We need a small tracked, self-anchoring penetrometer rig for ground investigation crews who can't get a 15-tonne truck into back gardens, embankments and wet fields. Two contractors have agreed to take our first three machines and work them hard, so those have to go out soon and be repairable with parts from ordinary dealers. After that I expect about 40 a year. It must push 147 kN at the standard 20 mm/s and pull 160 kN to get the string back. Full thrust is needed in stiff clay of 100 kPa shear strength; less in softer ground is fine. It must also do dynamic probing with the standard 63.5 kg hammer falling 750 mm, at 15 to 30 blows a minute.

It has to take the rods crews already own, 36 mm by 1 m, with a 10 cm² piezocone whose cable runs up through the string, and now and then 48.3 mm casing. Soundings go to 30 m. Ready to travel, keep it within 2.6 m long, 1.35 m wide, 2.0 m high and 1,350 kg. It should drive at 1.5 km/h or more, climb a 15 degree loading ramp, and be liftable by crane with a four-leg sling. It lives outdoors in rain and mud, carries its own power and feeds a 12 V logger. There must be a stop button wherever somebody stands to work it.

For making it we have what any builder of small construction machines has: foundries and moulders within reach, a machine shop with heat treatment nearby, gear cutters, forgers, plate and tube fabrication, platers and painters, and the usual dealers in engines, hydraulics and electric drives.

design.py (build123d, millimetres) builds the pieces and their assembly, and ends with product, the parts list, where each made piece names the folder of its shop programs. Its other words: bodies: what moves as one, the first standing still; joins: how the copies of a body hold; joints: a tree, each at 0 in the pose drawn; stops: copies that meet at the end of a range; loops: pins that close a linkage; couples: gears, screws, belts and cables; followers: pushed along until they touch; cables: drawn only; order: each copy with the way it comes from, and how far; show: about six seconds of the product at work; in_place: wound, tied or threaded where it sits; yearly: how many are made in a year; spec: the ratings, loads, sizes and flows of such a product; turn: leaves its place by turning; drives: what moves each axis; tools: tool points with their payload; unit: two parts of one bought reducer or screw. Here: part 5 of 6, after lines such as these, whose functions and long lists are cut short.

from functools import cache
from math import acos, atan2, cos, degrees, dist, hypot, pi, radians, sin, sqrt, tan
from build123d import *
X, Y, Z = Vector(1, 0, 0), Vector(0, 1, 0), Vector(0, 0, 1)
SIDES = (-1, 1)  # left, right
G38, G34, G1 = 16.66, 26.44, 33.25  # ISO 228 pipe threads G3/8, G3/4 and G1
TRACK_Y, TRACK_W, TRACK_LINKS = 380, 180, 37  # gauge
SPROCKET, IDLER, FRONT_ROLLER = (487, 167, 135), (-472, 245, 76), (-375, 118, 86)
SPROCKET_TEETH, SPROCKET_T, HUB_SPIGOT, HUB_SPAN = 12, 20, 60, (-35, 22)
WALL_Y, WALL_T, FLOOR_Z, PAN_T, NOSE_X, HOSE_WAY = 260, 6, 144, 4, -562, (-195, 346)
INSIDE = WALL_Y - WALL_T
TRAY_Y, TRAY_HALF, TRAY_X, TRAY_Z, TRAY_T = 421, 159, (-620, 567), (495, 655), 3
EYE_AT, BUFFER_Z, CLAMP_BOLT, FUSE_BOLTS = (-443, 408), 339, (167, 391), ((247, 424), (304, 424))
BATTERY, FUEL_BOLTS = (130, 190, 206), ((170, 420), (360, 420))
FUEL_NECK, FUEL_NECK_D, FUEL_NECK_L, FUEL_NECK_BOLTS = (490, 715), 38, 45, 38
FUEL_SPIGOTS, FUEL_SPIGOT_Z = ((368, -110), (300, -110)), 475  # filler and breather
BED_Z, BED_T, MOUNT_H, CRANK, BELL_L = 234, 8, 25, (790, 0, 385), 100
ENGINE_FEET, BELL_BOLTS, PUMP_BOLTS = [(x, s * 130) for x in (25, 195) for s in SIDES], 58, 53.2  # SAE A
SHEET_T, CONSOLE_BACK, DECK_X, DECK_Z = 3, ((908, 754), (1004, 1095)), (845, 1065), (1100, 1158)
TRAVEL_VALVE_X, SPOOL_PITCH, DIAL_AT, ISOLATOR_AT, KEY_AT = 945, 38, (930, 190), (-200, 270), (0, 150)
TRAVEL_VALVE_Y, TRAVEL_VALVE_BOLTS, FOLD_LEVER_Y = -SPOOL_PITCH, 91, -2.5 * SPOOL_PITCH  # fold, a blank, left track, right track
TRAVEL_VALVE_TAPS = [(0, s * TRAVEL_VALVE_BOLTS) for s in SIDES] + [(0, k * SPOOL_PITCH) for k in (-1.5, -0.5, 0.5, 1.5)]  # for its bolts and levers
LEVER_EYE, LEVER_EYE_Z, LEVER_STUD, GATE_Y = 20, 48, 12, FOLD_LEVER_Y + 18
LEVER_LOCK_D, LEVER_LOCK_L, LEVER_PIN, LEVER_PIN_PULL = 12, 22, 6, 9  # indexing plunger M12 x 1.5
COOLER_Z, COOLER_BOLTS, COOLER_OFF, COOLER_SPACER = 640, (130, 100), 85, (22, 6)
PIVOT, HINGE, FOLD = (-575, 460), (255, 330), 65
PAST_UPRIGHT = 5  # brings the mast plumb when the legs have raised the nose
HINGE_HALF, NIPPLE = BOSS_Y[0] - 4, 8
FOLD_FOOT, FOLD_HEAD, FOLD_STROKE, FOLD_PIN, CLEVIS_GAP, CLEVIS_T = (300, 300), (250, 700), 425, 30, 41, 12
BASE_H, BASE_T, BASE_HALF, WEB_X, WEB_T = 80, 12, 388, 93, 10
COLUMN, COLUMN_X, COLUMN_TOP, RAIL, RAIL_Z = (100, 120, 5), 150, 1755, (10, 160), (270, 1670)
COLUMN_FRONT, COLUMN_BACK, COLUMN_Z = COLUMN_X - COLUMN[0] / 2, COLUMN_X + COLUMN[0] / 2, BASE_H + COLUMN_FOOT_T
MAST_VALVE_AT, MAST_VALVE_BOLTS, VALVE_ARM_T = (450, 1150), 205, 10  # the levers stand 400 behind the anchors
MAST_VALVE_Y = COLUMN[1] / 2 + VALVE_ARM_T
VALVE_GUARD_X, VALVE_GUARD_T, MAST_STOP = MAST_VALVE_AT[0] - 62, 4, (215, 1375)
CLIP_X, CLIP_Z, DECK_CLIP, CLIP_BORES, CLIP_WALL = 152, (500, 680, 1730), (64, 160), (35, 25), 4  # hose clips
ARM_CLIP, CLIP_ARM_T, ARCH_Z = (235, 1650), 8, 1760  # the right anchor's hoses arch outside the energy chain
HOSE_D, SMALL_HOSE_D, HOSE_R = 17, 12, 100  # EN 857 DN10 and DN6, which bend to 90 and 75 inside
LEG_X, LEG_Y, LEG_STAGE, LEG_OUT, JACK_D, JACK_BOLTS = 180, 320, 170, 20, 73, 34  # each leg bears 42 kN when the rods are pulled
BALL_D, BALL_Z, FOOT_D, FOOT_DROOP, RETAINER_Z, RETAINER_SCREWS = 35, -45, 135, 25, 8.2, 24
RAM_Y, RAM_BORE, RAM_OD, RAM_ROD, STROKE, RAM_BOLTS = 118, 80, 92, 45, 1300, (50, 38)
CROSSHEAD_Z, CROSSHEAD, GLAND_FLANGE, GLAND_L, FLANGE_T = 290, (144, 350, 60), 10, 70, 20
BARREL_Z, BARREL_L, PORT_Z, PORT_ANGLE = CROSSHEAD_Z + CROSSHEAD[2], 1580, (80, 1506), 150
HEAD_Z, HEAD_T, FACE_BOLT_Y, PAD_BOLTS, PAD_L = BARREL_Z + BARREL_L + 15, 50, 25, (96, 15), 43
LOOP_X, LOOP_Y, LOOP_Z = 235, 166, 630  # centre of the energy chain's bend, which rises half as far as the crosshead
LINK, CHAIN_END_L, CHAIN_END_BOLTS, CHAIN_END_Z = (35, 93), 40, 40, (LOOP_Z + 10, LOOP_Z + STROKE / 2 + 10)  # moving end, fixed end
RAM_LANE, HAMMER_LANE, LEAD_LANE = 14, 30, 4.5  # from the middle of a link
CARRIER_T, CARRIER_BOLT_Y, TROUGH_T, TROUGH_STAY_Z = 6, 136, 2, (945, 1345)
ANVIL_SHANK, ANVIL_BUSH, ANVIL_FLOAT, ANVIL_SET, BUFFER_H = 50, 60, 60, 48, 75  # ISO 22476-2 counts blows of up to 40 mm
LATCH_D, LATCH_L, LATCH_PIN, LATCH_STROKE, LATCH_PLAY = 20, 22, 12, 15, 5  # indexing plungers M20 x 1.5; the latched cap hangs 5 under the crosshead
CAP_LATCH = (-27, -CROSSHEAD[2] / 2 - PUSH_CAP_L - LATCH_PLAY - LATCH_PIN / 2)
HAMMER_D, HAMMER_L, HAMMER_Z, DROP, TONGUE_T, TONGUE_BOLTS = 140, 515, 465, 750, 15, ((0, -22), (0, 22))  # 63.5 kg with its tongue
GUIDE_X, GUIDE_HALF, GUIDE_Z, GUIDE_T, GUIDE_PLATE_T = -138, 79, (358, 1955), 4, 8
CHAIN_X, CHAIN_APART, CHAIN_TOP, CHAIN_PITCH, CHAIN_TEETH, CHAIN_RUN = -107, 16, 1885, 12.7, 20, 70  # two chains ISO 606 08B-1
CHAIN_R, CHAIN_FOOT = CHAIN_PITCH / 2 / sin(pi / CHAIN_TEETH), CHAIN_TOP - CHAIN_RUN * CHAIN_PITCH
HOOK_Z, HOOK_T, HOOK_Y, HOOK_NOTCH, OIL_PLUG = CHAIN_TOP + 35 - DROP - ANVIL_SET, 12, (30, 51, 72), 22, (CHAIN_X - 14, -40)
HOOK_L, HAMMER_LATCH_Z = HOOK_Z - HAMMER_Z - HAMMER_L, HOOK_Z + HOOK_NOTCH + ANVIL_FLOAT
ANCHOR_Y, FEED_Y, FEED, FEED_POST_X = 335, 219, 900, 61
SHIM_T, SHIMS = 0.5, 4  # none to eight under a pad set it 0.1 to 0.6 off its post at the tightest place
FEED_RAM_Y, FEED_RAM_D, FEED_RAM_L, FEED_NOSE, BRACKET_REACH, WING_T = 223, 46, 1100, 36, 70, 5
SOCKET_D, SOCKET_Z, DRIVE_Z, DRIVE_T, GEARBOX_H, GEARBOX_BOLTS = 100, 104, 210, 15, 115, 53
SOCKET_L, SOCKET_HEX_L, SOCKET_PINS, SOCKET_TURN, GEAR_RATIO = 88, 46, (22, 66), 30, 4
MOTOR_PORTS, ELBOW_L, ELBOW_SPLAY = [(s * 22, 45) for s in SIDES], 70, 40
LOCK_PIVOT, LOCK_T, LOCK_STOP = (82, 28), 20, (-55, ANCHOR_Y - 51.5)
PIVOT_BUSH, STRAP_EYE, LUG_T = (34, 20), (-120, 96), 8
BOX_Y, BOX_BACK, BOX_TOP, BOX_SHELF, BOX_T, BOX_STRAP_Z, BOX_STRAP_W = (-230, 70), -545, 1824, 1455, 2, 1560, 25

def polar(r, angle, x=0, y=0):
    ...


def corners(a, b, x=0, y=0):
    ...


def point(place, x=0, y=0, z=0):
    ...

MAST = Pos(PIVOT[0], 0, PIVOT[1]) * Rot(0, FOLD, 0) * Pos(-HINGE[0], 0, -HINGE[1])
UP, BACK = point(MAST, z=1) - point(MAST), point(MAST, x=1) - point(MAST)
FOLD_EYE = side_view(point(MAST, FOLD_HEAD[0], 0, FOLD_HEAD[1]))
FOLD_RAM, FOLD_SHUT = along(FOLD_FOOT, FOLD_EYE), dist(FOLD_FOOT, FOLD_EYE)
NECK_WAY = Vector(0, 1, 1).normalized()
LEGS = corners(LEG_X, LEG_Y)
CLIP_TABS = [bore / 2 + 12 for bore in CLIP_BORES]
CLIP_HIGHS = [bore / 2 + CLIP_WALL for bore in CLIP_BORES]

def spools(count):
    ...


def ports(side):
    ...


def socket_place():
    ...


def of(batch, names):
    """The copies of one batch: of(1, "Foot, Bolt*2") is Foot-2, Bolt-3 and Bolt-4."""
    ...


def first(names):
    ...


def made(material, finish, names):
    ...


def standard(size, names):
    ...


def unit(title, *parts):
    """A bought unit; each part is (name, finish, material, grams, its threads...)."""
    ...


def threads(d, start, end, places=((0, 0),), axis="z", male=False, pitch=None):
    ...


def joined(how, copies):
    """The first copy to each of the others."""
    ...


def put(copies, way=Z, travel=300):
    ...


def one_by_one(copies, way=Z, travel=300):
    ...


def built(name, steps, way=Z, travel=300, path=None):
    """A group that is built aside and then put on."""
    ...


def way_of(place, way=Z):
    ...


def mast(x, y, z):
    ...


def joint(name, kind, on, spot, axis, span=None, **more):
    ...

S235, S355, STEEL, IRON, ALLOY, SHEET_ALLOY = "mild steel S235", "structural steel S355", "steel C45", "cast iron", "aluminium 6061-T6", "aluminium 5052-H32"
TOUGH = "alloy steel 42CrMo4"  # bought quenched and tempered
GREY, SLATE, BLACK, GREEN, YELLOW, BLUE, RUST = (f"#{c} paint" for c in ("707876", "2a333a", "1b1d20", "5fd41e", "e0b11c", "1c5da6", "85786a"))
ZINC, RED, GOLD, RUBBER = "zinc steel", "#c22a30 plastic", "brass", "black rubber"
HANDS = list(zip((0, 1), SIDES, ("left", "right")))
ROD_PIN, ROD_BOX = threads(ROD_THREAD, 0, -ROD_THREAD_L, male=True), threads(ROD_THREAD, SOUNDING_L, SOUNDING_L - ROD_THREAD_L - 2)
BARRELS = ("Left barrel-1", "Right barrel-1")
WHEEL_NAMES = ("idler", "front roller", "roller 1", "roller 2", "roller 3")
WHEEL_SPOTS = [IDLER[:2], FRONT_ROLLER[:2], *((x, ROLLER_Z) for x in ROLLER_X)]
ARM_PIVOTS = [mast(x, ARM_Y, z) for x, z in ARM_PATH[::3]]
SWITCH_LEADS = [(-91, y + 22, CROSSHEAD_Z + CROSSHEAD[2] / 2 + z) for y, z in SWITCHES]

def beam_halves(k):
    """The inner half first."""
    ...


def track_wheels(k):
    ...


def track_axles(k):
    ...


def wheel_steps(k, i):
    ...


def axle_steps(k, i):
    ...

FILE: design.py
def track_steps(k, s, hand):
    return [
        *(step for i in range(1, 5) for step in built(f"{hand} {WHEEL_NAMES[i]}", wheel_steps(k, i), -Z, 200) + axle_steps(k, i)),
        *built(f"{hand} tensioner", [put(of(k, "Tensioner slider")), put(of(k, "Slider plug"), X), put(of(k, "Idler fork*2"), -X),
                                     *built(f"{hand} idler", wheel_steps(k, 0), -X), *axle_steps(k, 0)], -X, 420),
        {"put": of(k, "Tension lock nut"), "path": [X * 5, Z * 100]}, put(of(k, "Tension screw"), X, 80),
        put(of(k, "Track motor, Track motor shaft"), Y * s), put(of(k, "Track motor bolt*4"), Y * s, 40),
        *built(f"{hand} sprocket", [put(of(k, "Sprocket hub")), put(of(k, "Sprocket"), Y * s)], Y * s), *one_by_one(of(k, "Hub cap, Hub bolt"), Y * s),
        {"put": of(k, "Track"), "in_place": "wound"}]  # endless: it is levered over the drawn-back idler


def ram_steps(k, s, hand):
    ways = [way_of(MAST * port) for port in ports(s)]
    return built(f"{hand} ram", [
        put(of(k, "Ram gland")), put(of(k, "Rod wiper"), -UP, 20), {"put": of(k, "Rod seal, Gland seal, Backup ring"), "in_place": "opened"}, put(of(k, "Ram rod"), UP, 400),
        *built(f"{hand} piston", [put(of(k, "Ram piston")), {"put": of(k, "Piston bore seal"), "in_place": "opened"}], UP),
        put(of(k, "Piston screw"), UP), {"put": of(k, "Guide ring, Piston seal"), "in_place": "opened"},
        *built(f"{hand} barrel", [put([BARRELS[k]]), put(of(k, "Barrel flange"), -UP), put(of(k, "Ram cap"), UP),
                                  *(put([copy], way, 40) for name in ("Port boss*2", "Port adaptor*2") for copy, way in zip(of(k, name), ways))], UP, 1600)], UP, 400)


def carriage_steps(k, s, hand):
    across = way_of(MAST * Rot(0, 0, SOCKET_TURN), Y) * s
    inward = [way * s for side in SIDES for way in (Y * side, -BACK * side, -Y * side)]
    return [*built(f"{hand} anchor carriage", [
        put(of(k, "Drive plate")), put(of(k, "Feed shoe*2"), -Y * s), put(of(k, "Carriage wing*2"), -UP),
        *(step for i, way in enumerate(inward, 6 * k) for step in built(f"shimmed pad {i + 1}", one_by_one(of(i, f"Wear pad, Pad shim*{SHIMS}"), -way, 10), path=[way * 6, UP * 300])),
        *built(f"{hand} anchor drive", [put(of(k, "Gearbox, Gearbox output, Gearbox sun")), put(of(k, "Anchor motor, Anchor motor shaft"), UP),
                                        put(of(k, "Anchor motor screw*2"), UP), put(of(k, "Hose elbow*2"), Y * s)], UP, 150),
        put(of(k, "Gearbox screw*4"), -UP), *built(f"{hand} anchor socket", one_by_one(of(k, "Anchor socket, Anchor pin"), -across), -UP), put(of(k, "Socket pin"), across)], UP, 1200),
        put(of(k, "Feed cylinder, Feed rod"), UP, 1250), put(of(k, "Post bridge"), UP, 80), put(of(k, "Bridge bolt*4"), UP, 40),
        put(of(k, "Hose bracket"), UP, 50), put(of(k, "Bracket bolt*2"), UP, 30), *one_by_one(of(6 + k, "Large hose clip") + of(8 + k, "Clip screw"), Y * s, 30)]


def anchor_steps(name, k, path):
    """Lead or extension k; path is its way out of the rack."""
    lead, way = name == "lead", X if k == 3 else -X
    pieces = of(k, "Anchor core, Anchor flight, Anchor tip" if lead else "Extension core, Extension flight, Anchor coupler")
    pin = [] if lead or k == 3 else [put(of(k, "Coupler pin"), Y, 70)]
    return built(f"{name} {k + 1}", [put(of(k if lead else k + 2, "Anchor head")), *one_by_one(pieces, way, 1000), *pin], path=path)


def tray_steps(k, s, hand):
    if k:
        racks = [put(first("Rod comb*2, Rod stop*2, Rod fence")), put(first("Rod stop pad*2")),
                 put(first("Fuel neck"), NECK_WAY, 80), put(first("Fuel neck bolt*2"), Y, 30), put(first("Fuel neck nut*2"), -Y, 20)]
    else:
        racks = [*(put(first(name)) for name in ("Anchor peg, Rack stem*4", "Rack bar*2", "Rack cradle*2", "Casing ledge*2, Rod slip*2, Casing slip")),
                 *(put(first("Rack cap*4")[i::2], Y * side, 10) for i, side, _ in HANDS), {"put": first("Casing guide"), "path": [Z * 60, X * -60, Z * 300]}]
    return [*built(f"{hand} tray", [put(of(k, "Tray")), put(of(k, "Tray end, Tray nose")), *racks, put(of(k, "Tray trim"), Y * s), put(of(k, "Trim rivet*4"), Y * s)], Y * s, 400),
            put(of(k, "Tray bolt*4"), Z, 70), put(of(k, "Tray nut*4"), -Z, 25)]


def line(d, *legs, finish=RUBBER, shift=(0, 0, 0)):
    """A hose or cable. Each leg is a body and its points; off the frame they are in the mast's coordinates, but on the fold cylinder in its own. Three more numbers give the direction there."""
    through = []
    for body, *spots in legs:
        place = Pos() if body == "frame" else FOLD_RAM if body == "fold cylinder" else MAST
        through += [[body, point(place * Pos(*shift), *q[:3]), *([way_of(place, Vector(q[3:]).normalized())] if q[3:] else [])] for q in spots]
    for before, here, after in zip(through[:1] + through, through, through[1:] + through[-1:]):
        if len(here) < 3:
            here.append(sum(((b[1] - a[1]).normalized() for a, b in ((before, here), (here, after)) if a is not b), Vector()).normalized())
    return {"d": d, "finish": finish, "through": through}


def routed(r, *turns):
    """The spots of a line that runs straight from corner to corner, and rounds each with radius r."""
    turns = [Vector(q) for q in turns]
    ways = [(b - a).normalized() for a, b in zip(turns, turns[1:])]
    spots = [(*turns[0], *ways[0])]
    for corner, a, b in zip(turns[1:], ways, ways[1:]):
        reach = r * tan(radians(a.get_angle(b)) / 2)
        spots += [(*(corner - a * reach), *a), (*(corner + b * reach), *b)]
    return spots + [(*turns[-1], *ways[-1])]


def arch(a, b, z, way=1):
    """A half circle from (x, y) a to b, which rises (1) or hangs (-1) from height z."""
    span = Vector(b) - Vector(a)
    return [(*a, z, 0, 0, way), (*(Vector(*a, z + way * span.length / 2) + span / 2), *span), (*b, z, 0, 0, -way)]


def bundled(offset, *spots):
    """The spots of a line that lies so far off the middle of a bundle; the offset turns with the bundle."""
    offset, way, shifted = Vector(offset), Vector(spots[0][3:]), []
    for spot in spots:
        ahead = Vector(spot[3:])
        if way.cross(ahead).length > 1e-6:
            offset = offset.rotate(Axis((0, 0, 0), way.cross(ahead)), way.get_angle(ahead))
        way = ahead
        shifted.append((*(Vector(spot[:3]) + offset), *ahead))
    return shifted


def clipped(k, s, way):
    """Up (1) or down (-1) through clip k on one side of the column."""
    return [(CLIP_X, s * (COLUMN[1] / 2 + CLIP_HIGHS[0]), CLIP_Z[k] + 25 * way * end, 0, 0, way) for end in SIDES]


def spool(k, port, x=MAST_VALVE_AT[0] - 38):
    """Port 0 or 1 of a section of the mast valve, or a place straight out from it under the guard."""
    return x, MAST_VALVE_Y + 11 + 24 * port, MAST_VALVE_AT[1] + spools(10)[k]


def supply_run(offset):
    """From the loop under the hinge up the column's left side."""
    return bundled(offset, (CLIP_X, -94, 240, 0, 0, 1), (CLIP_X, -94, 400, 0, 0, 1), *clipped(0, -1, 1), *clipped(1, -1, 1), (255, -75, 850, 2, 1, 1), (320, 20, 870, 1, 2, 0))


def in_chain(lane, inward=0, grip=CHAIN_END_L / 2):
    """From the energy chain's fixed end round its bend to the moving end."""
    fixed, moving = ((LOOP_X - s * (HOSE_R - inward), LOOP_Y + lane) for s in SIDES)
    return ("mast", (*fixed, CHAIN_END_Z[1] + grip, 0, 0, -1), *arch(fixed, moving, LOOP_Z, -1)), ("crosshead", (*moving, CHAIN_END_Z[0] + grip, 0, 0, 1))


def head_lines(port):
    """Rams and hammer: steel tube from the mast valve, hose through the energy chain, and tube again up to the holding valve."""
    lines, (moving, fixed) = [], [(LOOP_X + s * HOSE_R, z + CHAIN_END_L / 2) for s, z in zip(SIDES, CHAIN_END_Z)]
    for k, hose, tube, lane, x, top in ((8, HOSE_D, 14, RAM_LANE, 250, 1440 - 25 * port), (9, SMALL_HOSE_D, 10, HAMMER_LANE, 272, 1460 - 75 * port)):
        lane *= -SIDES[port]
        y, down = LOOP_Y + lane, spool(k, port, x)
        lines += [line(tube, ("mast", *routed(3 * tube, spool(k, port), down, (*down[:2], top), (fixed[0], y, top), (fixed[0], y, fixed[1]))), finish=ZINC),
                  line(hose, *in_chain(lane)),
                  line(tube, ("crosshead", *routed(HOSE_R, (moving[0], y, moving[1]), (moving[0], y, 1560), (115, 62 + lane, 1890), (115, 62 + lane, HEAD_Z - 20))), finish=ZINC)]
    return lines


def anchor_hose(k, s, hand, port):
    """Clipped to the rising feed cylinder and near the column's top, its arch stays above the anchor."""
    (up, out), (x, z), lane = polar(1, ELBOW_SPLAY), MOTOR_PORTS[port], 10 * SIDES[port]
    elbow = [(a, s * (ANCHOR_Y + 58 + out * far), DRIVE_Z + GEARBOX_H + z + up * far) for a, far in ((x, ELBOW_L), ((lane - 3, 308), (x, 150))[k])]
    feed = Vector(12 + CLIP_TABS[0], s * (FEED_RAM_Y + BRACKET_REACH + CLIP_HIGHS[0]))
    held = Vector((clipped(2, s, 1)[0][:2], (COLUMN_BACK + CLIP_ARM_T + CLIP_HIGHS[0], ARM_CLIP[0]))[k])
    beside = Z.cross(held - feed).normalized() * s * SIDES[port] * (HOSE_D / 2 + 0.2)
    feed, held = (tuple(q + beside)[:2] for q in (feed, held))
    if s < 0:  # outside the anchor rack, and behind the column
        rising = [(30 + lane, -591, 800), (15 + lane, -593, 1010), (*feed, 1195)]
        falling = [(*held, 1700), (170 + lane, -128, 1560), (235 + lane, -110, 1400 + lane), spool(6, 1 - port, 270 + 2 * lane), spool(6, 1 - port)]
    else:
        rising = [(feed[0] + lane, 440, 800), (*feed, 1200)]
        falling = [(*held, 1590), (*spool(7, port, 205)[:2], 1385), spool(7, port, 205), spool(7, port)]
    return line(HOSE_D, (f"{hand} feed", *routed(1.4 * HOSE_R, *elbow, *rising, (*feed, DRIVE_Z + FEED_RAM_L))),
                ("mast", *arch(feed, held, ARCH_Z), *routed(HOSE_R, (*held, ARCH_Z), *falling)[1:]))


def mast_hoses(port):
    """One line of each pair: legs and anchor feeds, rams, hammer, and anchor motors."""
    hoses, apart, jack = [], 6.2 * SIDES[port], LEG_Y - JACK_D / 2
    for k in range(6):
        n, s = 2 * k + port, SIDES[k < 3]
        trunk = [(270, 93, 870, -1, 0, -2), *clipped(1, 1, -1), *clipped(0, 1, -1), (CLIP_X, 94, 400, 0, 0, -1), (CLIP_X, 94, 250, 0, 0, -1)]
        across = [(232, 30, 135, 0, -1, 0), (232, -50, 135, 0, -1, 0)] * (s < 0)
        y, z = polar(7, 90 * n + 45, DECK_CLIP[1], BASE_H + CLIP_HIGHS[1])
        deck = [(DECK_CLIP[0] - 12 * end, s * y, z, -1, 0, 0) for end in SIDES]
        end = ([(LEG_X, s * jack, 130 + 60 * port, 0, s, 0)],
               [*deck, (0, s * (FEED_RAM_Y - 13.5), 105 + 25 * port, 0, s, 0)],
               [*deck, (-70, s * y, z + 8, -1, 0, 0), (-135, s * 215, 205 + apart, -1, 3 * s, 1), (26 - LEG_X, s * (LEG_Y - 26), 212 + apart, -1, s, 0)])[k % 3]
        offset = polar(4.7, 120 * n) if n < 3 else polar(12.7, 40 * n)
        hoses.append(line(8, ("mast", spool(k, port), (*spool(k, port, VALVE_GUARD_X - 10), -1, 0, 0),
                              *bundled(Plane((0, 0, 0), x_dir=Y, z_dir=trunk[0][3:]).from_local_coords(offset), *trunk, *across), *end)))
    hoses.append(line(10, ("crosshead", (88, 3 * apart, HEAD_Z - 20, 0, 0, -1), (53, 2 * apart, CHAIN_TOP, -1, 0, 0)), finish=ZINC))
    return hoses + head_lines(port) + [anchor_hose(*hand, port) for hand in HANDS]


def end_port(x, s, below=0):
    """Under the travel valve's inlet plate (1) or its carry-over plate (-1)."""
    return TRAVEL_VALVE_X + x, TRAVEL_VALVE_Y + s * TRAVEL_VALVE_BOLTS, DECK_Z[1] - SHEET_T - 60 - below


def into_box(y, way=1):
    """Into (1) or out of (-1) the junction socket under the box, beside its plug."""
    return ("box", *((*point(socket_place(), -18, y, z), *way_of(socket_place(), Z * -way)) for z in (120, 54)[::way]))


def head_leads():
    """Through the energy chain: from the mast stop to the follow valve, and from the logger to the load switch."""
    inner, outer = ([(LOOP_X + s * (HOSE_R + out * LEAD_LANE), LOOP_Y) for s in SIDES] for out in SIDES)
    stop = VALVE_GUARD_X - 25
    return [line(5, ("mast", *routed(15, (stop, MAST_STOP[0] - 11, MAST_STOP[1]), (stop, LOOP_Y, MAST_STOP[1]), (*inner[1], MAST_STOP[1]), (*inner[1], TROUGH_STAY_Z[1]))),
                 *in_chain(0, LEAD_LANE), ("crosshead", *routed(25, (*inner[0], 700), (*inner[0], 1560), (130, 92, 1795), (165, 165, 1920), (165, 165, 1980), (119, 165, 1980)))),
            line(5, into_box(12, -1), ("arm", (-345, -208, 1100), (-322, -231, 880, 0, 0, -1), (-309, -231, 420, 0, 0, -1), (-226, -224, 272)),
                 ("mast", (-100, -176, 233, 1, 0, 0), (70, -174, 218, 1, 0, 0), (120, -100, 200, 1, 2, 0), *supply_run((0, 11, 0)), (345, 85, 892, 1, 2, 0), (370, 150, 930, 0, 0, 1),
                  *arch((370, 150), outer[1], TROUGH_STAY_Z[1])), *in_chain(0, -LEAD_LANE),
                 ("crosshead", *arch(outer[0], (107, 144), CHAIN_END_Z[0] + CHAIN_END_L + 5),
                  *routed(20, (107, 144, 600), (107, 174, 480), (107, 174, 350), (100, 156, 270), (-91, 156, 270), (-91, 90, SWITCH_LEADS[1][2]), SWITCH_LEADS[1])))]


def carrier_hoses(port):
    """One line of each pair: tracks, fold cylinder, and carry-over to the mast valve or its return. All run down in front of the bulkhead."""
    apart, under = 22 * port, DECK_Z[1] - SHEET_T - 80
    start = (routed(HOSE_R, end_port(0, -1), end_port(0, -1, 60), (730, -218, 812), (560, -218, 812), (560, -218, 560)),
             routed(3 * HOSE_D, (552, -150, 720), (552, -205, 720), (560, -195, 560)))[port]
    return [
        *(line(14, ("frame", (922 + apart, s * SPOOL_PITCH / 2, under, 0, 0, -1), (810 + apart, s * 130, 880), (665, s * (168 + apart), 812, -1, 0, 0), (615, s * (168 + apart), 750, 0, 0, -1),
                    (615, s * (168 + apart), 480, 0, 0, -1), (SPROCKET[0], s * (125 + apart), SPROCKET[1] + 52, 0, 0, -1))) for s in SIDES),
        line(10, ("frame", (922 + apart, FOLD_LEVER_Y, under, 0, 0, -1), (820, -90 - apart, 960 - apart), (660, -85 - apart, 812, -1, 0, 0), (540, -85 - apart, 795), (495, -85 - apart, 720, 0, 0, -1),
                  (495, -85 - apart, 490, 0, 0, -1), (420, -50 - apart, 425, -3, 1, 0)),
             ("fold cylinder", (62, 10 - apart, 100, -1, 0, 0))),
        line(HOSE_D, ("frame", *start, (450, -195 + apart, 432, -1, 0, 0), (-120, -212 + apart, 420, -1, 0, 0),
                  (NOSE_X, HOSE_WAY[0] - 11 + apart, HOSE_WAY[1], -1, 0, 0)),
             ("mast", (235, -160 + apart, 105, -3, 1, 0), *supply_run((SIDES[port] * (HOSE_D / 2 + 0.2), 0, 0)),
              (380 + apart / 2, 100 - apart, 868, 3, 1, 0), (MAST_VALVE_AT[0], 112 - apart, MAST_VALVE_AT[1] - 218, 0, 0, 1))),
    ]


def ram_pipes(s):
    low, high = (BARREL_Z + z for z in PORT_Z)
    mouth, bend = ((x, s * y) for x, y in (polar(RAM_OD / 2 + far, PORT_ANGLE, 0, RAM_Y) for far in (26, 58)))
    return [line(10, ("crosshead", *routed(30, (RAM_OD / 2 + 26, s * RAM_Y, low), (103, s * RAM_Y, low), (103, s * 110, low + 60), (72, s * 110, 700), (72, s * 110, 1780),
                                           (100, s * 110, 1880), (100, s * 110, HEAD_Z - 20))), finish="blackened steel"),
            line(10, ("crosshead", *routed(30, (*mouth, high), (*bend, high), (*bend, HEAD_Z - 10), (100, bend[1], HEAD_Z - 10), (100, s * 120, HEAD_Z - 10))), finish=ZINC)]


def fuel_hoses():
    """Filler hose and breather; both fall all the way from the neck to the tank."""
    foot = Vector(FUEL_NECK[0], TRAY_Y - TRAY_HALF + TRAY_T, FUEL_NECK[1]) - NECK_WAY * FUEL_NECK_L
    vent, (filler, breather) = foot + NECK_WAY * 14, ((x, INSIDE + y) for x, y in FUEL_SPIGOTS)
    return [line(FUEL_NECK_D + 6, ("frame", *routed(132, foot, foot - NECK_WAY * 75, (*filler, 550), (*filler, FUEL_SPIGOT_Z)))),
            line(10, ("frame", *routed(40, vent - X * FUEL_NECK_D / 2, vent - X * 60, (*breather, 520), (*breather, FUEL_SPIGOT_Z))))]


product = {
    "name": "Tracked self-anchoring penetrometer rig",
    "yearly": 40,
    "pieces": {
        **made(S355, SLATE, "Cross tube, Chassis wall, Tray bearer, Pivot boss, Motor pad, Chassis clevis, Column, Column foot, Guide rail, Hinge lug, Hinge tube, Mast clevis, Post stay, Motor trough"),
        **made(S235, SLATE, "Belly pan, Tray, Tray end, Tray nose, Rod comb, Rod fence, Battery tray, Tank bottom, Tank top, Tank boss, Bulkhead"),
        **made(S235, SLATE, "Suction boss, Hatch ring, Hatch cover, Rod stop, Anchor peg, Valve guard, Clip arm, Hose trough, Trough stay"),
        **made(S235, "steel", "Tank baffle"),
        **made(S355, SLATE, "Arm root, Arm crank, Arm tube, Arm pin, Box pin, Cable horn, Sprocket, Bearer sleeve, Valve arm"),
        **made(TOUGH, SLATE, "Sprocket hub"),
        **made(S235, GREY, "Engine bed, Post gusset, Console side, Console back, Console deck, Handle, Guard post, Lever gate"),
        **made(S355, GREY, "Beam left half, Beam right half, Post sleeve, Tensioner housing, Tensioner end, Tensioner slider, Slider plug, Idler fork, Lower post, Middle post, Upper post, Post foot"),
        **made(S235, "#c4d2dc paint", "Guard bracket, Lever guard, Cable ring"),
        **made(S235, GREEN, "Engine cover, Cover top, Cover bracket, Rest panel, Rest cheek, Rest saddle"),
        **made(S235, YELLOW, "Hammer guide, Guide foot, Guide head, Guide cap, Back rail, Rack stem, Rack bar, Rack cap, Casing ledge, Strap lug"),
        **made(S355, YELLOW, "Rack cradle"),
        **made(S355, RUST, "Anchor core, Extension core, Anchor coupler, Anchor tip, Casing tube"),
        **made(TOUGH, RUST, "Anchor head, Casing adaptor"),
        **made(TOUGH, "#3d4144 paint", "Crosshead"),
        **made(S355, "#3d4144 paint", "Left barrel, Right barrel, Barrel flange, Ram cap, Port boss, Bar yoke, Hammer tongue"),
        **made("case-hardening steel 16MnCr5", "#3d4144 paint", "Hammer hook"),
        **made("stainless steel 304", "steel", "Pad shim"),
        **made(S355, ZINC, "Base sole, Base deck, Base web, Base rib, Base end, Ram seat, Feed post, Arm block, Arm block cap, Arm socket, Hub cap, Pin keeper, Lifting lug"),
        **made(S355, ZINC, "Post cap, Post bridge, Post tie, Feed shoe, Drive plate, Leg rib, Pull spacer, Ball retainer, Chain spacer, Seat gusset, Roller spacer"),
        **made(S235, ZINC, "Carriage wing, Hose bracket, Battery clamp, Pad plate, Idler spacer, Cooler spacer, Hose carrier"),
        **made(S355, GOLD, "Foot"),  # yellow passivated zinc
        **made(STEEL, GREY, "Roller, Front roller"),
        **made(STEEL, BLACK, "Idler"),
        **made(STEEL, ZINC, "Roller axle, Idler axle, Chain stud, Rod guide, Casing guide"),
        **made(TOUGH, "blackened steel", "Hinge pin, Clevis pin, Anvil, Push cap, Pull clamp, Hammer"),
        **made(TOUGH, ZINC, "Anchor socket"),
        **made("wear steel 450 HB", ZINC, "Anchor lock"),
        **made("hardened shaft steel", "chrome", "Hammer bar"),
        **made(STEEL, "chrome", "Ram rod"),
        **made(IRON, "blackened steel", "Ram gland"),
        **made(STEEL, "blackened steel", "Ram piston"),
        **made("phosphor bronze", "bronze", "Hinge bush, Anvil bush"),
        **made(ALLOY, SLATE, "Head block"),
        **made(ALLOY, "aluminium", "Box sleeve"),
        **made(SHEET_ALLOY, "aluminium", "Box hood, Box side, Box floor, Box roof, Box shelf, Box doubler, Box lip, Tray trim"),
        **made(SHEET_ALLOY, BLACK, "Box lid"),
        **made("acetal (POM)", "black plastic", "Guide pad, Wear pad, Friction washer"),
        **made("rubber EPDM", RUBBER, "Rest pad, Rod stop pad, Box bumper"),
        **made("rubber NBR", RUBBER, "Hatch gasket"),
        **standard("BEARING 6205", "Bearing inner ring, Bearing outer ring"),
        **standard("ISO4017 M6x12", "Hatch bolt"),
        **standard("ISO4017 M6x16", "Fuse box bolt, Logger bolt, Chain end bolt"),
        **standard("ISO4017 M8x12", "Side bolt"),
        **standard("ISO4017 M8x16", "Fuel tank bolt, Bracket bolt, Travel valve bolt, Unloader bolt, Cover bolt, Strap bolt"),
        **standard("ISO4017 M8x20", "Tank bolt, Engine bolt, Bell housing bolt, Jack bolt, Fuel neck bolt, Carrier bolt"),
        **standard("ISO4017 M8x25", "Short jam screw"),
        **standard("ISO4017 M8x45", "Long jam screw"),
        **standard("ISO4017 M8x55", "Tray bolt"),
        **standard("ISO4017 M8x60", "Guide pad bolt"),
        **standard("ISO4017 M8x80", "Rest bolt"),
        **standard("ISO4017 M8x100", "Cooler bolt"),
        **standard("ISO4017 M10x25", "Chain stud bolt"),
        **standard("ISO4017 M12x20", "Steady bolt"),
        **standard("ISO4017 M12x25", "Axle bolt, Buffer bolt, Battery bolt, Keeper bolt"),
        **standard("ISO4017 M12x30", "Track motor bolt, Hub bolt"),
        **standard("ISO4017 M12x35", "Tongue bolt, Lock bolt"),
        **standard("ISO4017 M16x30", "Bridge bolt"),
        **standard("ISO4017 M16x60", "Column bolt"),
        **standard("ISO4017 M16x80", "Head bolt"),
        **standard("ISO4017 M16x100", "Tension screw"),
        **standard("ISO4762 M5x8", "Back rail screw"),
        **standard("ISO4762 M5x10", "Retainer screw"),
        **standard("ISO4762 M6x10", "Clip screw"),
        **standard("ISO4762 M6x16", "Encoder screw"),
        **standard("ISO4762 M6x20", "Hinge pin screw"),
        **standard("ISO4762 M8x12", "Oiling screw"),
        **standard("ISO4762 M8x20", "Rod guide screw, Lock stop screw, Hammer motor screw"),
        **standard("ISO4762 M8x70", "Mast valve screw"),
        **standard("ISO4762 M10x25", "Pump screw, Guide screw"),
        **standard("ISO4762 M10x30", "Gearbox screw"),
        **standard("ISO4762 M10x70", "Holding valve screw"),
        **standard("ISO4762 M12x30", "Anchor motor screw"),
        **standard("ISO4762 M12x80", "Barrel screw"),
        **standard("ISO4762 M16x35", "Push cap screw"),
        **standard("ISO4762 M16x200", "Pull screw"),
        **standard("ISO4762 M20x50", "Piston screw"),
        **standard("ISO4762 M20x80", "Ram rod screw"),
        **standard("ISO4026 M6x12", "Set screw, Yoke screw"),
        **standard("ISO7040 M8", "Tank nut, Rest nut, Tray nut, Strap nut, Fuel neck nut"),
        **standard("ISO7040 M12", "Lifting eye nut, Battery nut"),
        **standard("ISO4032 M8", "Jam nut, Arm nut, Side nut"),  # these, the steady nut and the latch nuts are bought unplated, to be welded
        **standard("ISO4032 M12", "Steady nut"),
        **standard("ISO4032 M20x1.5", "Latch nut"),
        **standard("ISO4035 M20x1.5", "Thin latch nut"),
        **standard("ISO7089 M10", "Chain stud washer"),
        **standard("ISO4032 M16", "Tension lock nut"),
        **standard("ISO7089 M12", "Axle washer"),
        **standard("NYLON M12", "Lock washer"),
        **unit("spring pin ISO 8752 12 x 90", ("Socket pin", "blackened steel", "spring steel", 52)),
        **unit("hardened ball detent pin 12.7 x 56 with knob", ("Anchor pin", ZINC, TOUGH, 85)),
        **unit("hardened ball detent pin 12.7 x 56 for auger couplings", ("Coupler pin", ZINC, TOUGH, 65)),
        **unit("ball lock pin 8 x 35", ("Strap pin", "steel", "stainless steel 304", 40)),
        **unit("spring indexing plunger M12 x 1.5, 6 mm, stroke 9",
               ("Lever lock", "steel", "stainless steel 304", 20, threads(LEVER_LOCK_D, 0, -LEVER_LOCK_L, male=True, pitch=1.5)), ("Lever pin", BLACK, "stainless steel 304", 20)),
        **unit("spring indexing plunger M20 x 1.5 with rest position, hardened 12 mm pin, 15 stroke",
               ("Latch body", "blackened steel", STEEL, 85, threads(LATCH_D, 0, -LATCH_L, male=True, pitch=1.5)), ("Latch pin", "blackened steel", STEEL, 130)),
        **unit("wrapped bush ISO 3547 30 x 34 x 20, lined with acetal", ("Pivot bush", "bronze", "phosphor bronze", 32)),
        **unit("heavy-duty P-clip 35 for hose bundles", ("Large hose clip", "black plastic", "PA6", 13)),
        **unit("heavy-duty P-clip 25 for hose bundles", ("Small hose clip", "black plastic", "PA6", 10)),
        **unit("ribbed tube plug 120 x 100 for a 5 mm wall", ("Column plug", "black plastic", "LDPE", 70)),
        **unit("ribbed tube plug 40 x 40 for a 3 mm wall", ("Bearer plug", "#4a524d plastic", "LDPE", 11)),
        **unit("energy chain 25 x 77 inside, radius 100, 1 m, with clamping end brackets",
               ("Energy chain end", "black plastic", "PA6-GF30", 550, threads(6, LINK[0] / 2, 1, [(s * CHAIN_END_BOLTS, CHAIN_END_L / 2) for s in SIDES], "x"))),
        **unit("polyurethane spring 115 x 68 x 75, 90 Shore A", ("Anvil buffer", RUBBER, "TPU", 610)),
        **unit("inductive proximity switch M12 x 1, 4 mm, 12 V, IP67", ("Anvil switch", "steel", "stainless steel 304", 45, threads(12, 0, -20, male=True, pitch=1))),
        **unit("inductive proximity switch M12 x 1, 4 mm, 12 V, IP67, normally closed", ("Load switch", "steel", "stainless steel 304", 45, threads(12, 0, -20, male=True, pitch=1))),
        **unit("panel nut M12 x 1", ("Switch nut", ZINC, STEEL, 6, threads(12, 0, 6, pitch=1))),
        **unit("conical spring washer DIN 6796 M12", ("Pivot spring washer", "blackened steel", "spring steel", 12)),  # drawn flat
        **standard("RIVET 4x5", "Trim rivet, Box rivet"),
        **unit("ring bolt M12 with its loose ring", ("Lifting eye", ZINC, STEEL, 180, threads(12, 0, -20.4, male=True)), ("Lifting ring", ZINC, STEEL, 95)),
        **unit("eye bolt DIN 580 M12", ("Towing eye", ZINC, STEEL, 180, threads(12, 0, -20.4, male=True))),
        **unit("eye bolt DIN 580 M6", ("Wire eye", ZINC, STEEL, 20, threads(6, 0, -10.2, male=True))),
        **unit("eye bolt DIN 580 M8", ("Lashing eye", ZINC, STEEL, 60, threads(8, 0, -13.6, male=True))),
        **unit("rubber track 180 x 72 x 37 with steel inserts and cords", ("Track", "#3b3a38 rubber", "rubber NR", 21000)),
        **unit("orbital hydraulic wheel motor 315 cc, spring brake 800 N m, counterbalance valve",
               ("Track motor", BLACK, IRON, 12500), ("Track motor shaft", "steel", STEEL, 1100, threads(12, HUB_SPAN[1] - 2, HUB_SPAN[1] - 28))),
        **unit("rubber buffer 60 x 55 with M12 steel insert", ("Upright buffer", RUBBER, "rubber NR", 300, threads(12, 0, 24))),
        **unit("filler breather G3/4", ("Filler", "black plastic", "PA6", 120, threads(G34, 0, -14, male=True))),
        **unit("spin-on return oil filter G3/4, 10 micron, with drop pipe", ("Return filter", "white paint", STEEL, 1300, threads(G34, 0, -14, male=True))),
        **unit("suction strainer G1 with hose tail", ("Suction strainer", ZINC, STEEL, 330, threads(G1, 0, -14, male=True))),
        **unit("oil sight glass G3/4 with captive seal", ("Sight glass", "aluminium", ALLOY, 25, threads(G34, 0, -10, male=True))),
        **unit("drain plug DIN 908 G3/4 with captive seal", ("Drain plug", ZINC, STEEL, 70, threads(G34, 0, -12, male=True))),
        **unit("grease nipple DIN 71412 M8", ("Grease nipple", ZINC, STEEL, 5, threads(NIPPLE, 0, -5.5, male=True))),
        **unit("starter battery 12 V 40 Ah", ("Battery", "black plastic", "PP", 10500)),
        **unit("fuse and relay box 12 V 30 A with filtered logger supply", ("Fuse box", "black plastic", "PA6-GF30", 300, threads(6, 0, 12, FUSE_BOLTS, "y"))),
        **unit("petrol tank 11 litres with filler spigot, breather and tap", ("Fuel tank", "black plastic", "HDPE", 9500, threads(8, 0, -14, FUEL_BOLTS, "y"))),
        **unit("angled fuel filler neck 38 mm with vented cap", ("Fuel neck", ZINC, S235, 420)),

        **unit("rubber-metal mount 40 x 25 M8", ("Engine mount", RUBBER, "rubber NBR", 80, threads(8, MOUNT_H, MOUNT_H - 11), threads(8, 0, -10, male=True))),
        **unit("air-cooled V-twin petrol engine 570 cc, 13 kW at 3600 rpm, 12 V starter",
               ("Engine", BLACK, "aluminium A380", 34000, threads(8, 0, 18, corners(BELL_BOLTS, BELL_BOLTS), "x")),
               ("Rocker cover", "aluminium", "aluminium A380", 350), ("Silencer", "blackened steel", S235, 3500), ("Silencer shield", "blackened steel", S235, 650)),
        **unit("keyed jaw coupling 25.4 to 19.05", ("Coupling", "aluminium", ALLOY, 700)),
        **unit("bell housing, engine to SAE A", ("Bell housing", "aluminium", "aluminium A356", 1500, threads(10, BELL_L, BELL_L - 18, [(0, s * PUMP_BOLTS) for s in SIDES]))),
        **unit("tandem hydraulic gear pump 6 + 4 cc, 245 bar", ("Pump", "aluminium", ALLOY, 5200)),
        **unit("oil cooler with fan 12 V 80 W", ("Oil cooler", BLACK, ALLOY, 5000, threads(8, 0, -16, corners(*COOLER_BOLTS), "x"))),
        **unit("3-spool open-centre hydraulic valve bank with a blank section, carry-over port, port reliefs and levers",
               ("Travel valve", BLACK, IRON, 7200, threads(8, 0, 16, TRAVEL_VALVE_TAPS)), ("Travel lever", BLACK, STEEL, 90, threads(8, 0, -LEVER_STUD, male=True)),
               ("Fold lever", BLACK, STEEL, 100, threads(8, 0, -LEVER_STUD, male=True), threads(LEVER_LOCK_D, -LEVER_EYE / 2, LEVER_EYE / 2, [(0, LEVER_EYE_Z)], "y", pitch=1.5))),
        **unit("10-spool open-centre hydraulic valve bank with port reliefs, flow control and levers", ("Mast valve", BLACK, IRON, 16000), ("Mast lever", BLACK, STEEL, 90)),
        **unit("hydraulic relief and unloader manifold 245 bar, solenoids 12 V 20 W", ("Unloader valve", ZINC, ALLOY, 9000, threads(8, 0, -16, [(s * 90, 130) for s in SIDES], "x"))),
        **unit("panel nut M22 x 1.5", ("Panel nut", ZINC, STEEL, 12, threads(22, 0, 6))),
        **unit("panel pressure gauge 63, 400 bar", ("Pressure gauge", "chrome", "stainless steel 304", 220, threads(22, 0, -14, male=True))),
        **unit("latching emergency stop button 22 mm, IP65", ("Emergency stop button", RED, "PA6", 60, threads(22, 0, -14, male=True))),
        **unit("battery isolator switch 12 V 250 A with lock-out tag", ("Battery isolator", RED, "PA6-GF30", 350, threads(22, 0, -14, male=True)), ("Isolator tag", "#e0c23c plastic", "PVC", 10)),
        **unit("helicoid auger flighting 100 x 42.4 x 118 pitch x 6, 7.5 turns", ("Anchor flight", RUST, S355, 2250)),
        **unit("helicoid auger flighting 100 x 42.4 x 118 pitch x 6, 5.5 turns", ("Extension flight", RUST, S355, 1650)),
        **unit("ratchet lashing strap 30 mm with hook", ("Load strap", RED, "fabric", 60), ("Strap ratchet", "#b8323a paint", S235, 320), ("Strap hook", ZINC, STEEL, 50)),
        **unit("cam buckle strap 25 mm with sewn eyes", ("Box strap", RED, "fabric", 60), ("Box buckle", ZINC, "zinc", 70)),
        **unit("sounding rod 36 x 1000", ("Sounding rod", "steel", TOUGH, 6400, ROD_PIN, ROD_BOX)),
        **unit("pair of hardened toothed slips on a spring handle for 36 mm sounding rods, 12 degrees", ("Rod slip", "blackened steel", TOUGH, 770)),
        **unit("pair of hardened toothed slips on a spring handle for 48.3 mm casing, 12 degrees", ("Casing slip", "blackened steel", TOUGH, 510)),
        **unit("digital piezocone 10 cm2 on its first rod", ("Piezocone", "steel", "stainless steel 420", 7000, ROD_BOX)),
        **unit("hydraulic cylinder 50 bore, 30 rod, 425 stroke, 160 bar, bushed eyes, overcentre valve", ("Fold cylinder", BLACK, S355, 7000), ("Fold rod", "chrome", STEEL, 3800)),
        **unit("two-stage hydraulic cylinder 63 and 50 bore, 340 stroke, 250 bar, ball end, load-holding valve",
               ("Jack cylinder", ZINC, S355, 3100), ("Jack stage", "chrome", STEEL, 1750), ("Jack rod", "chrome", STEEL, 1350)),
        **unit("hydraulic cylinder 40 bore, 25 rod, 900 stroke, 100 bar, fed through the rod, pilot check",
               ("Feed cylinder", BLACK, S355, 4800, threads(FEED_NOSE, 0, -DRIVE_T, male=True), threads(8, FEED_RAM_L, FEED_RAM_L - 16, [(0, s * 12) for s in SIDES])),
               ("Feed rod", "chrome", STEEL, 3900, threads(12, 0, -BASE_T, male=True))),
        **unit("draw-wire depth encoder 1500 mm, 12 V", ("Depth encoder", BLACK, ALLOY, 450)),
        **unit("rod wiper 45 x 55 x 7/10, polyurethane", ("Rod wiper", RUBBER, "TPU", 7)),
        **unit("rod seal 45 x 55 x 8, polyurethane", ("Rod seal", RUBBER, "TPU", 8)),
        **unit("double-acting piston seal 80 x 69 x 4.2, hard polyurethane on an O-ring, 400 bar", ("Piston seal", RUBBER, "TPU", 7)),
        **unit("back-up ring 81 x 74.6 x 1.4, polyester elastomer", ("Backup ring", "brown plastic", "TPE", 2)),
        **unit("guide ring 80 x 75 x 15, polyester elastomer", ("Guide ring", "brown plastic", "TPE", 12)),
        "Piston bore seal": {"bought": "ORING 44x3", "material": "rubber NBR"},
        "Gland seal": {"bought": "ORING 74x4", "material": "rubber NBR"},
        **unit("hose adaptor G3/8 with captive seal", ("Port adaptor", ZINC, STEEL, 40, threads(G38, 0, -11, male=True))),
        **unit("dual hydraulic load-holding valve, 350 bar, with follow valve 12 V 20 W and its driver plug", ("Holding valve", SLATE, ALLOY, 3900)),
        **unit("orbital hydraulic motor 32 cc, 40 N m", ("Hammer motor", BLACK, IRON, 2300), ("Hammer motor shaft", "steel", STEEL, 140)),
        **unit("double sprocket for two chains 08B-1, 20 teeth, keyed bore 16", ("Chain wheel", "blackened steel", STEEL, 700, threads(6, -20, -8, axis="x"))),
        **unit("idler sprocket 08B-1, 20 teeth, bushed bore 16", ("Chain idler", "blackened steel", STEEL, 350)),
        **unit("matched pair of roller chains 08B-1, 160 links, with one hardened 14 mm cross bar", ("Lift chain", "blackened steel", STEEL, 1400), ("Chain dog", "steel", STEEL, 20)),
        **unit("planetary gearbox 4:1, 1500 N m, 1 5/8 inch hexagon output on taper roller bearings",
               ("Gearbox", BLUE, IRON, 11000, threads(10, 0, 20, corners(GEARBOX_BOLTS, GEARBOX_BOLTS)), threads(12, GEARBOX_H, GEARBOX_H - 20, [(s * PUMP_BOLTS, 0) for s in SIDES])),
               ("Gearbox output", "steel", STEEL, 3600), ("Gearbox sun", "steel", STEEL, 300)),
        **unit("orbital hydraulic motor 160 cc, 300 N m, crossport relief", ("Anchor motor", "#55595b paint", IRON, 6500, threads(G38, 44, 32, MOTOR_PORTS, "y")), ("Anchor motor shaft", "steel", STEEL, 680)),
        **unit("rugged cone data logger with screen, 12 V 30 W", ("Logger", "black plastic", "PC-ABS", 3600, threads(6, 0, 16, [(0, s * 110) for s in SIDES]))),
        **unit("rotary panel switch 22 mm, 12 V 6 A, IP65", ("Logger switch", "black plastic", "PA6", 25, threads(22, 0, -14, male=True))),
        **unit("wing screw DIN 316 M8 x 40", ("Wing screw", ZINC, STEEL, 38, threads(8, 0, -40, male=True))),
        **unit("wing screw DIN 316 M8 x 12", ("Side wing screw", ZINC, STEEL, 27, threads(8, 0, -12, male=True))),
        **unit("banjo hose elbow G3/8 with crimped ferrule", ("Hose elbow", ZINC, STEEL, 170, threads(G38, 0, -11, male=True))),
        **unit("grommet 13 x 6 for 6 mm plate", ("Wall grommet", RUBBER, "rubber EPDM", 2)),
        **unit("grommet 13 x 6 for 3 mm sheet", ("Tray grommet", RUBBER, "rubber EPDM", 2)),
        **unit("keyed cone cable socket M16 x 1.5, IP68", ("Cone socket", "steel", "stainless steel 304", 90, threads(16, -44, -60, male=True, pitch=1.5))),
        **unit("panel nut M16 x 1.5", ("Cone socket nut", ZINC, STEEL, 7, threads(16, 0, 6, pitch=1.5))),
        **unit("engine key switch 22 mm, off-run-start, 12 V 30 A, IP65", ("Key switch", "black plastic", "PA6", 30, threads(22, 0, -14, male=True))),
        **unit("grommet 56 x 50 for 4 mm plate", ("Nose grommet", RUBBER, "rubber EPDM", 7)),
        **unit("grommet 30 x 26 for 2 mm sheet", ("Shelf grommet", RUBBER, "rubber EPDM", 2)),
        **unit("keyed cone cable plug 14 mm, IP68", ("Cone plug", "steel", "stainless steel 304", 40)),
        **unit("bulkhead junction socket with keyed plug, IP67", ("Cable socket", SLATE, ALLOY, 300, threads(22, 0, -14, male=True)), ("Cable plug", "aluminium", ALLOY, 70)),
    },
    "bodies": {
        "frame": first("Cross tube*2"),
        **{f"{hand} track": of(k, "Track motor shaft, Sprocket hub, Sprocket, Hub cap, Hub bolt") for k, s, hand in HANDS},
        **{f"{hand} {name}": [track_wheels(k)[i], *of(5 * k + i, "Bearing outer ring*2")] for k, s, hand in HANDS for i, name in enumerate(WHEEL_NAMES)},
        "fold cylinder": first("Fold cylinder"),
        "fold rod": first("Fold rod"),
        "mast": first("Base sole, Base deck, Base web*2, Base rib*2, Base end*2, Ram seat*2, Seat gusset*4, Feed post*4, Arm block, Arm block cap, Arm socket, Steady bolt, Rod guide,"
                      "Short jam screw, Long jam screw, Jam nut*2, Steady nut, Valve arm*2, Valve guard, Leg rib*4, Post cap*4, Post tie*2, Post stay*2, Post bridge*2, Bridge bolt*8,"
                      "Column plug, Clip arm, Hose trough, Trough stay*2, Lifting lug*2, Side nut*2, Side bolt, Side wing screw, Large hose clip*6, Small hose clip*2, Clip screw*8,"
                      "Rod guide screw*2, Lock stop screw*2, Lock washer*2, Lock bolt*2, Depth encoder, Encoder screw*2, Column foot, Column, Column bolt*4, Guide rail*2, Hinge lug*2, Hinge tube,"
                      "Hinge bush*2, Mast clevis*2, Back rail, Back rail screw*2, Mast valve, Mast lever*10, Mast valve screw*2, Jack cylinder*4, Jack bolt*8, Ram rod*2,"
                      "Ram rod screw*2, Ram piston*2, Piston screw*2, Guide ring*2, Piston seal*2, Piston bore seal*2, Feed rod*2, Pivot bush*2")
        + of(1, "Clevis pin, Pin keeper, Keeper bolt, Energy chain end, Chain end bolt*2") + ["Emergency stop button-3", "Panel nut-8"],
        "crosshead": first("Crosshead, Ram gland*2, Rod wiper*2, Rod seal*2, Gland seal*2, Left barrel, Right barrel, Barrel flange*2, Ram cap*2, Port boss*4, Port adaptor*4,"
                           "Barrel screw*8, Guide pad*2, Pad plate*2, Guide pad bolt*4, Head block, Head bolt*2, Holding valve, Holding valve screw*2, Anvil bush, Anvil buffer, Pull clamp,"
                           "Pull spacer*2, Pull screw*2, Hammer bar*4, Hammer guide, Guide foot, Guide head, Guide screw*4, Hammer motor, Hammer motor screw*2, Chain stud,"
                           "Chain spacer, Chain stud bolt, Chain stud washer*2, Lift chain*2, Bar yoke, Yoke screw*2, Wire eye, Backup ring*2, Anvil switch, Load switch, Switch nut*2,"
                           "Strap lug*2, Guide cap, Oiling screw, Thin latch nut, Latch nut, Latch body*2, Hose carrier, Carrier bolt*2, Energy chain end, Chain end bolt*2"),
        "cap latch": of(0, "Latch pin"),
        "hammer latch": of(1, "Latch pin"),
        "lever pin": first("Lever pin"),
        **{f"{hand} strap pin": of(k, "Strap pin") for k, s, hand in HANDS},
        "anvil": first("Anvil, Push cap, Push cap screw"),
        "hammer": first("Hammer, Hammer tongue, Hammer hook, Tongue bolt*2"),
        "hammer lift": first("Chain dog"),
        "chain wheel": first("Hammer motor shaft, Chain wheel, Set screw"),
        **{f"chain idler {k + 1}": of(k, "Chain idler") for k in range(2)},
        **{f"{hand} feed": of(k, f"Feed shoe*2, Wear pad*6, Pad shim*{6 * SHIMS}, Drive plate, Carriage wing*2, Feed cylinder, Hose bracket, Bracket bolt*2, Gearbox, Gearbox screw*4,"
                                 "Anchor motor, Anchor motor screw*2, Hose elbow*2") + of(6 + k, "Large hose clip") + of(8 + k, "Clip screw") for k, s, hand in HANDS},
        **{f"{hand} spindle": of(k, "Gearbox output, Anchor socket, Socket pin, Anchor pin") for k, s, hand in HANDS},
        **{f"{hand} rotor": of(k, "Anchor motor shaft, Gearbox sun") for k, s, hand in HANDS},
        **{f"{hand} lock": of(k, "Anchor lock") for k, s, hand in HANDS},
        **{f"jack {k + 1}": of(k, "Jack stage") for k in range(4)},
        **{f"jack rod {k + 1}": of(k, "Jack rod") for k in range(4)},
        **{f"pad {k + 1}": of(k, "Foot, Ball retainer, Retainer screw*2") for k in range(4)},
        "arm": first("Arm root, Arm crank, Arm tube, Arm pin, Box pin, Cable horn*2, Cable ring, Arm nut*2, Wing screw*2, Cone socket, Cone socket nut, Pivot spring washer*2,"
                     "Friction washer*4") + of(1, "Pin keeper*2, Keeper bolt*2"),
        "box": first("Box sleeve, Box hood, Box side, Box floor, Box roof, Box shelf, Box doubler, Box lid, Box bumper*2, Box strap, Box buckle, Logger, Logger bolt*2, Cable socket, Cable plug,"
                     "Logger switch, Shelf grommet, Box lip, Box rivet*2") + of(2, "Panel nut*2, Grease nipple") + of(1, "Pivot bush*2") + ["Emergency stop button-4", "Panel nut-9"],
    },
    # Cap screws are 12.9 and hexagon bolts 8.8. Those in tapped holes get medium thread lock; the two arm pivots are drawn up to about 20 N m.
    "joins": [  # welds are MIG fillets, TIG on the box
        *(j for k, s, hand in HANDS for j in (
            *joined("weld", of(k, "Chassis wall, Pivot boss, Motor pad, Lower post") + first("Cross tube*2, Belly pan, Motor trough, Engine bed, Tray bearer*2")),
            *joined("weld", beam_halves(k) + first("Cross tube*2")),
            *joined("weld", of(k, "Tensioner housing, Tensioner end") + beam_halves(k)),
            *joined("weld", of(k, "Tensioner slider, Slider plug, Idler fork*2")),
            *joined("weld", of(k, "Sprocket hub, Sprocket")),
            *joined("weld", of(k, "Tray bearer, Bearer sleeve*2") + of(k + 2, "Bearer sleeve*2")),
            *joined("weld", of(k, "Upper post, Post sleeve*2")),
            *joined("weld", of(k, "Rack cradle, Casing ledge")),
            *joined("weld", of(k, "Ram seat, Seat gusset*2")),
            *joined("weld", of(k, "Base web, Seat gusset") + of(k + 2, "Seat gusset")),
            *joined("weld", ["Cross tube-2", *of(k, "Chassis clevis")]),
            *joined("weld", of(k, "Lower post, Middle post, Post foot, Post gusset")),
            *joined("weld", of(k, "Middle post, Upper post, Chassis wall, Post gusset") + ["Bulkhead-1"]),
            *joined("weld", of(k, "Console side, Upper post, Middle post") + first("Console back, Console deck")),
            *joined("weld", of(k, "Guard post, Guard bracket") + first("Console deck, Lever guard")),
            *joined("weld", of(k, "Guard bracket") + first("Lever guard")),
            *joined("weld", of(k, "Rest cheek") + first("Rest panel, Rest saddle")),
            *joined("weld", of(k, "Tray, Tray end, Tray nose")),
            *joined("weld", of(k, "Rack bar, Rack stem*2, Rack cap*2, Rack cradle")),
            *joined("press", of(k, "Tray bearer, Bearer plug*2")),
            *joined("weld", ["Base sole-1", *of(k, "Ram seat, Base web, Base rib, Leg rib*2, Base end")]),
            *joined("weld", ["Base deck-1", *of(k, "Base web, Base rib, Leg rib*2, Base end, Feed post*2")]),
            *joined("weld", of(k, "Base web, Leg rib") + of(k + 2, "Leg rib")),
            *joined("weld", ["Base web-2", *of(k, "Base rib")]),
            *joined("weld", ["Column-1", *of(k, "Guide rail, Hinge lug, Mast clevis, Valve arm, Post stay")]),
            *joined("weld", ["Hinge tube-1", *of(k, "Hinge lug")]),
            *joined("weld", of(k, "Valve arm, Trough stay")),
            *joined("weld", of(k, "Lifting lug") + first("Base sole, Base deck")),
            *joined("press", ["Hinge tube-1", *of(k, "Hinge bush")]),
            *joined("press", of(k, "Ram gland, Gland seal")),  # these three seals grip by their own stretch and squeeze
            *joined("press", of(k, "Ram rod, Piston bore seal")),
            *joined("press", of(k, "Ram piston, Piston seal")),
            *joined("press", of(k, "Anchor socket, Socket pin")),  # a slotted spring pin, drawn solid at its fitted size
            *joined("snap", of(k, "Anchor pin, Anchor socket")),  # its sprung ball catches behind the socket; it is pulled for each anchor
            *joined("weld", [BARRELS[k], *of(k, "Barrel flange, Ram cap, Port boss*2")]),
            *joined("weld", of(k, "Drive plate, Feed shoe*2, Carriage wing*2")),
            *([shoe, wing, "weld"] for shoe, wing in zip(of(k, "Feed shoe*2"), of(k, "Carriage wing*2")[::-1])),
            *joined("weld", of(k, "Post tie, Feed post*2")),
            *joined("glue", of(k, "Rod stop, Rod stop pad")),
            *joined("press", [("Arm socket-1", "Box sleeve-1")[k], *of(k, "Pivot bush*2")]),
            *joined("weld", of(k, "Anchor core, Anchor head, Anchor flight, Anchor tip")),
            *(j for i in range(5) for j in joined("press", [track_wheels(k)[i], *of(5 * k + i, "Bearing outer ring*2")])
              + joined("press", [track_axles(k)[i], *of(5 * k + i, "Bearing inner ring*2")])))),
        *(j for k in range(4) for j in (*joined("weld", of(k, "Extension core, Extension flight, Anchor coupler") + of(k + 2, "Anchor head")),
                                        *joined("snap", of(k, "Coupler pin, Anchor coupler")), *joined("weld", of(k, "Feed post, Post cap")))),
        *([tool, "Tray-1", "rests"] for tool in first("Rod slip*2, Casing slip, Casing guide")),
        *(j for section in first("Anchor flight, Extension flight*2") for j in joined("rests", [section, *first("Rack cradle*2")])),
        *joined("rests", ["Anchor core-2", *first("Anchor flight, Extension flight")]),
        *joined("rests", ["Extension core-3", *first("Extension flight*2")]),
        ["Extension flight-4", "Tray-1", "rests"],
        ["Tray end-1", "Anchor peg-1", "weld"],
        *(j for rod in first("Sounding rod*3, Piezocone") for j in joined("rests", [rod, *first("Rod comb*2")])),
        ["Cone plug-1", "Tray-2", "rests"],
        *joined("weld", first("Valve guard, Valve arm*2")),
        *joined("weld", first("Hose trough, Trough stay*2")),
        *joined("weld", first("Guide foot, Thin latch nut")),
        *joined("weld", first("Hammer guide, Latch nut")),
        *joined("weld", first("Base web, Lifting lug*2")),
        *joined("press", first("Column, Column plug")),
        *joined("weld", first("Tray, Rack stem*4")),
        *joined("weld", first("Hammer guide, Guide foot, Guide head, Guide cap, Strap lug*2")),
        *joined("weld", first("Arm tube, Arm nut")),
        *joined("weld", of(1, "Cable horn, Arm nut")),
        *joined("glue", first("Crosshead, Hammer bar*4")),  # retaining compound
        *joined("weld", ["Tray-2", *first("Rod comb*2, Rod stop*2, Rod fence")]),
        *joined("weld", first("Tank top, Tank bottom, Tank boss*2, Hatch ring")),
        *joined("weld", first("Tank bottom, Tank baffle, Suction boss") + of(1, "Tank boss*2")),
        *joined("weld", first("Console deck, Handle, Lever gate")),
        *joined("weld", first("Engine cover, Cover top, Cover bracket*2")),
        *joined("weld", first("Column, Column foot, Clip arm, Side nut*2")),
        *joined("weld", first("Hammer tongue, Hammer hook")),
        *joined("weld", first("Base deck, Arm socket, Arm block")),
        *joined("weld", first("Arm block, Arm block cap, Steady nut, Jam nut*2")),
        *joined("weld", first("Arm block cap, Arm socket")),
        *joined("weld", first("Arm root, Arm crank, Arm pin")),
        *joined("weld", first("Arm tube, Arm crank, Box pin, Cable horn*2, Cable ring")),
        *joined("weld", first("Box hood, Box side, Box floor, Box roof, Box shelf, Box doubler")),
        *joined("weld", first("Box doubler, Box sleeve")),
        *joined("press", first("Crosshead, Anvil bush")),
        *joined("glue", first("Rest saddle, Rest pad")),
        *joined("glue", first("Crosshead, Anvil buffer")),
        *joined("glue", first("Box lid, Box bumper*2")),
        *joined("tie", first("Box strap, Box hood, Box lid")),  # buckled; with the strap undone the lid lifts off
        *joined("rests", first("Casing tube, Casing ledge*2")),
        *joined("tie", first("Load strap, Casing tube")),  # ratcheted down over tube and anchors, not wound round them
        *joined("weld", first("Belly pan, Battery tray")),
        *joined("linked", first("Strap hook, Lashing eye")),
    ],
    "joints": [
        *(joint(f"{hand} track", "hinge", "frame", [SPROCKET[0], s * TRACK_Y, SPROCKET[1]], -Y) for k, s, hand in HANDS),
        *(joint(f"{hand} {name}", "hinge", "frame", [x, s * TRACK_Y, z], -Y) for k, s, hand in HANDS for name, (x, z) in zip(WHEEL_NAMES, WHEEL_SPOTS)),
        joint("lever pin", "slide", "frame", [TRAVEL_VALVE_X, FOLD_LEVER_Y, DECK_Z[1] - SHEET_T + LEVER_EYE_Z], -Y, [0, LEVER_PIN_PULL], holds_by=first("Lever pin, Lever lock")),
        joint("fold", "hinge", "frame", [PIVOT[0], 0, PIVOT[1]], -Y, [0, FOLD + PAST_UPRIGHT], moves="mast"),
        joint("fold cylinder", "hinge", "frame", [FOLD_FOOT[0], 0, FOLD_FOOT[1]], Y),
        joint("fold rod", "slide", "fold cylinder", point(FOLD_RAM, z=FOLD_SHUT - 100), way_of(FOLD_RAM), [0, FOLD_STROKE]),
        joint("push", "slide", "mast", mast(0, -RAM_Y, BARREL_Z), UP, [0, STROKE], moves="crosshead", after={"fold": FOLD, "arm": 90}),  # folded, its lever lies shut in behind the rod fence
        joint("hammer", "slide", "crosshead", mast(0, 0, HAMMER_Z), UP, [0, DROP + ANVIL_SET + 24]),  # on a rod the anvil stands high, and the drop is 750
        joint("hammer lift", "slide", "crosshead", mast(CHAIN_X, CHAIN_R, HOOK_Z), UP, [0, DROP + ANVIL_SET]),  # the dog goes right round with the chain
        joint("anvil", "slide", "crosshead", mast(0, 0, BARREL_Z), UP, [0, ANVIL_FLOAT], after={"hammer lift": 100, "hammer": 100}, holds_by="load"),
        joint("cap latch", "slide", "crosshead", mast(-CROSSHEAD[0] / 2, CAP_LATCH[0], CROSSHEAD_Z + CROSSHEAD[2] / 2 + CAP_LATCH[1]), BACK, [0, LATCH_STROKE],
              after={"hammer lift": 100, "hammer": 100, "anvil": ANVIL_FLOAT}, holds_by=of(0, "Latch pin, Latch body")),
        joint("hammer latch", "slide", "crosshead", mast(CHAIN_X, GUIDE_HALF, HAMMER_LATCH_Z), -Y, [0, LATCH_STROKE],
              after={"hammer lift": ANVIL_FLOAT, "hammer": ANVIL_FLOAT}, holds_by=of(1, "Latch pin, Latch body")),
        joint("chain wheel", "hinge", "crosshead", mast(CHAIN_X, 0, CHAIN_TOP), BACK),
        *(joint(f"chain idler {k}", "hinge", "crosshead", mast(CHAIN_X, 0, CHAIN_FOOT), BACK) for k in (1, 2)),
        *(j for k, s, hand in HANDS for j in (
            joint(f"{hand} feed", "slide", "mast", mast(0, s * FEED_RAM_Y, DRIVE_Z), UP, [0, FEED], after={"fold": FOLD}),  # folded, the trays' load is in the way; there is no interlock
            joint(f"{hand} spindle", "hinge", f"{hand} feed", mast(0, s * ANCHOR_Y, DRIVE_Z), -UP),
            joint(f"{hand} rotor", "hinge", f"{hand} feed", mast(0, s * ANCHOR_Y, DRIVE_Z + GEARBOX_H), -UP),
            joint(f"{hand} lock", "hinge", "mast", mast(LOCK_PIVOT[0], s * (ANCHOR_Y + LOCK_PIVOT[1]), BASE_H), -UP * s, [0, 170], holds_by=of(k, "Lock washer, Anchor lock")))),
        *(j for k, (x, y) in enumerate(LEGS) for out in [LEG_OUT * (x > 0)] for j in (
            joint(f"jack {k + 1}", "slide", "mast", mast(x, y, 0), -UP, [0, LEG_STAGE]),
            joint(f"jack rod {k + 1}", "slide", f"jack {k + 1}", mast(x, y, 0), -UP, [-out, LEG_STAGE - out]),  # one valve runs both stages in turn
            joint(f"pad {k + 1}", "ball", f"jack rod {k + 1}", mast(x, y, BALL_Z - out), UP, {"lean": [-2 * FOOT_DROOP, 0], "tilt": [-8, 8]}, holds_by="load"))),
        *(joint(f"{hand} strap pin", "slide", "crosshead", mast(STRAP_EYE[0], s * STRAP_EYE[1], BOX_STRAP_Z), UP, [0, 45], loose=True) for k, s, hand in HANDS),
        joint("arm", "hinge", "mast", ARM_PIVOTS[0], UP, [0, 177], holds_by=["Friction washer-1", "Arm socket-1"]),
        joint("box", "hinge", "arm", ARM_PIVOTS[1], UP, [0, 222], holds_by=["Friction washer-3", "Box sleeve-1"]),
    ],
    "loops": [{"between": ["fold rod", "mast"], "at": [FOLD_EYE[0], 0, FOLD_EYE[1]], "axis": Y}],
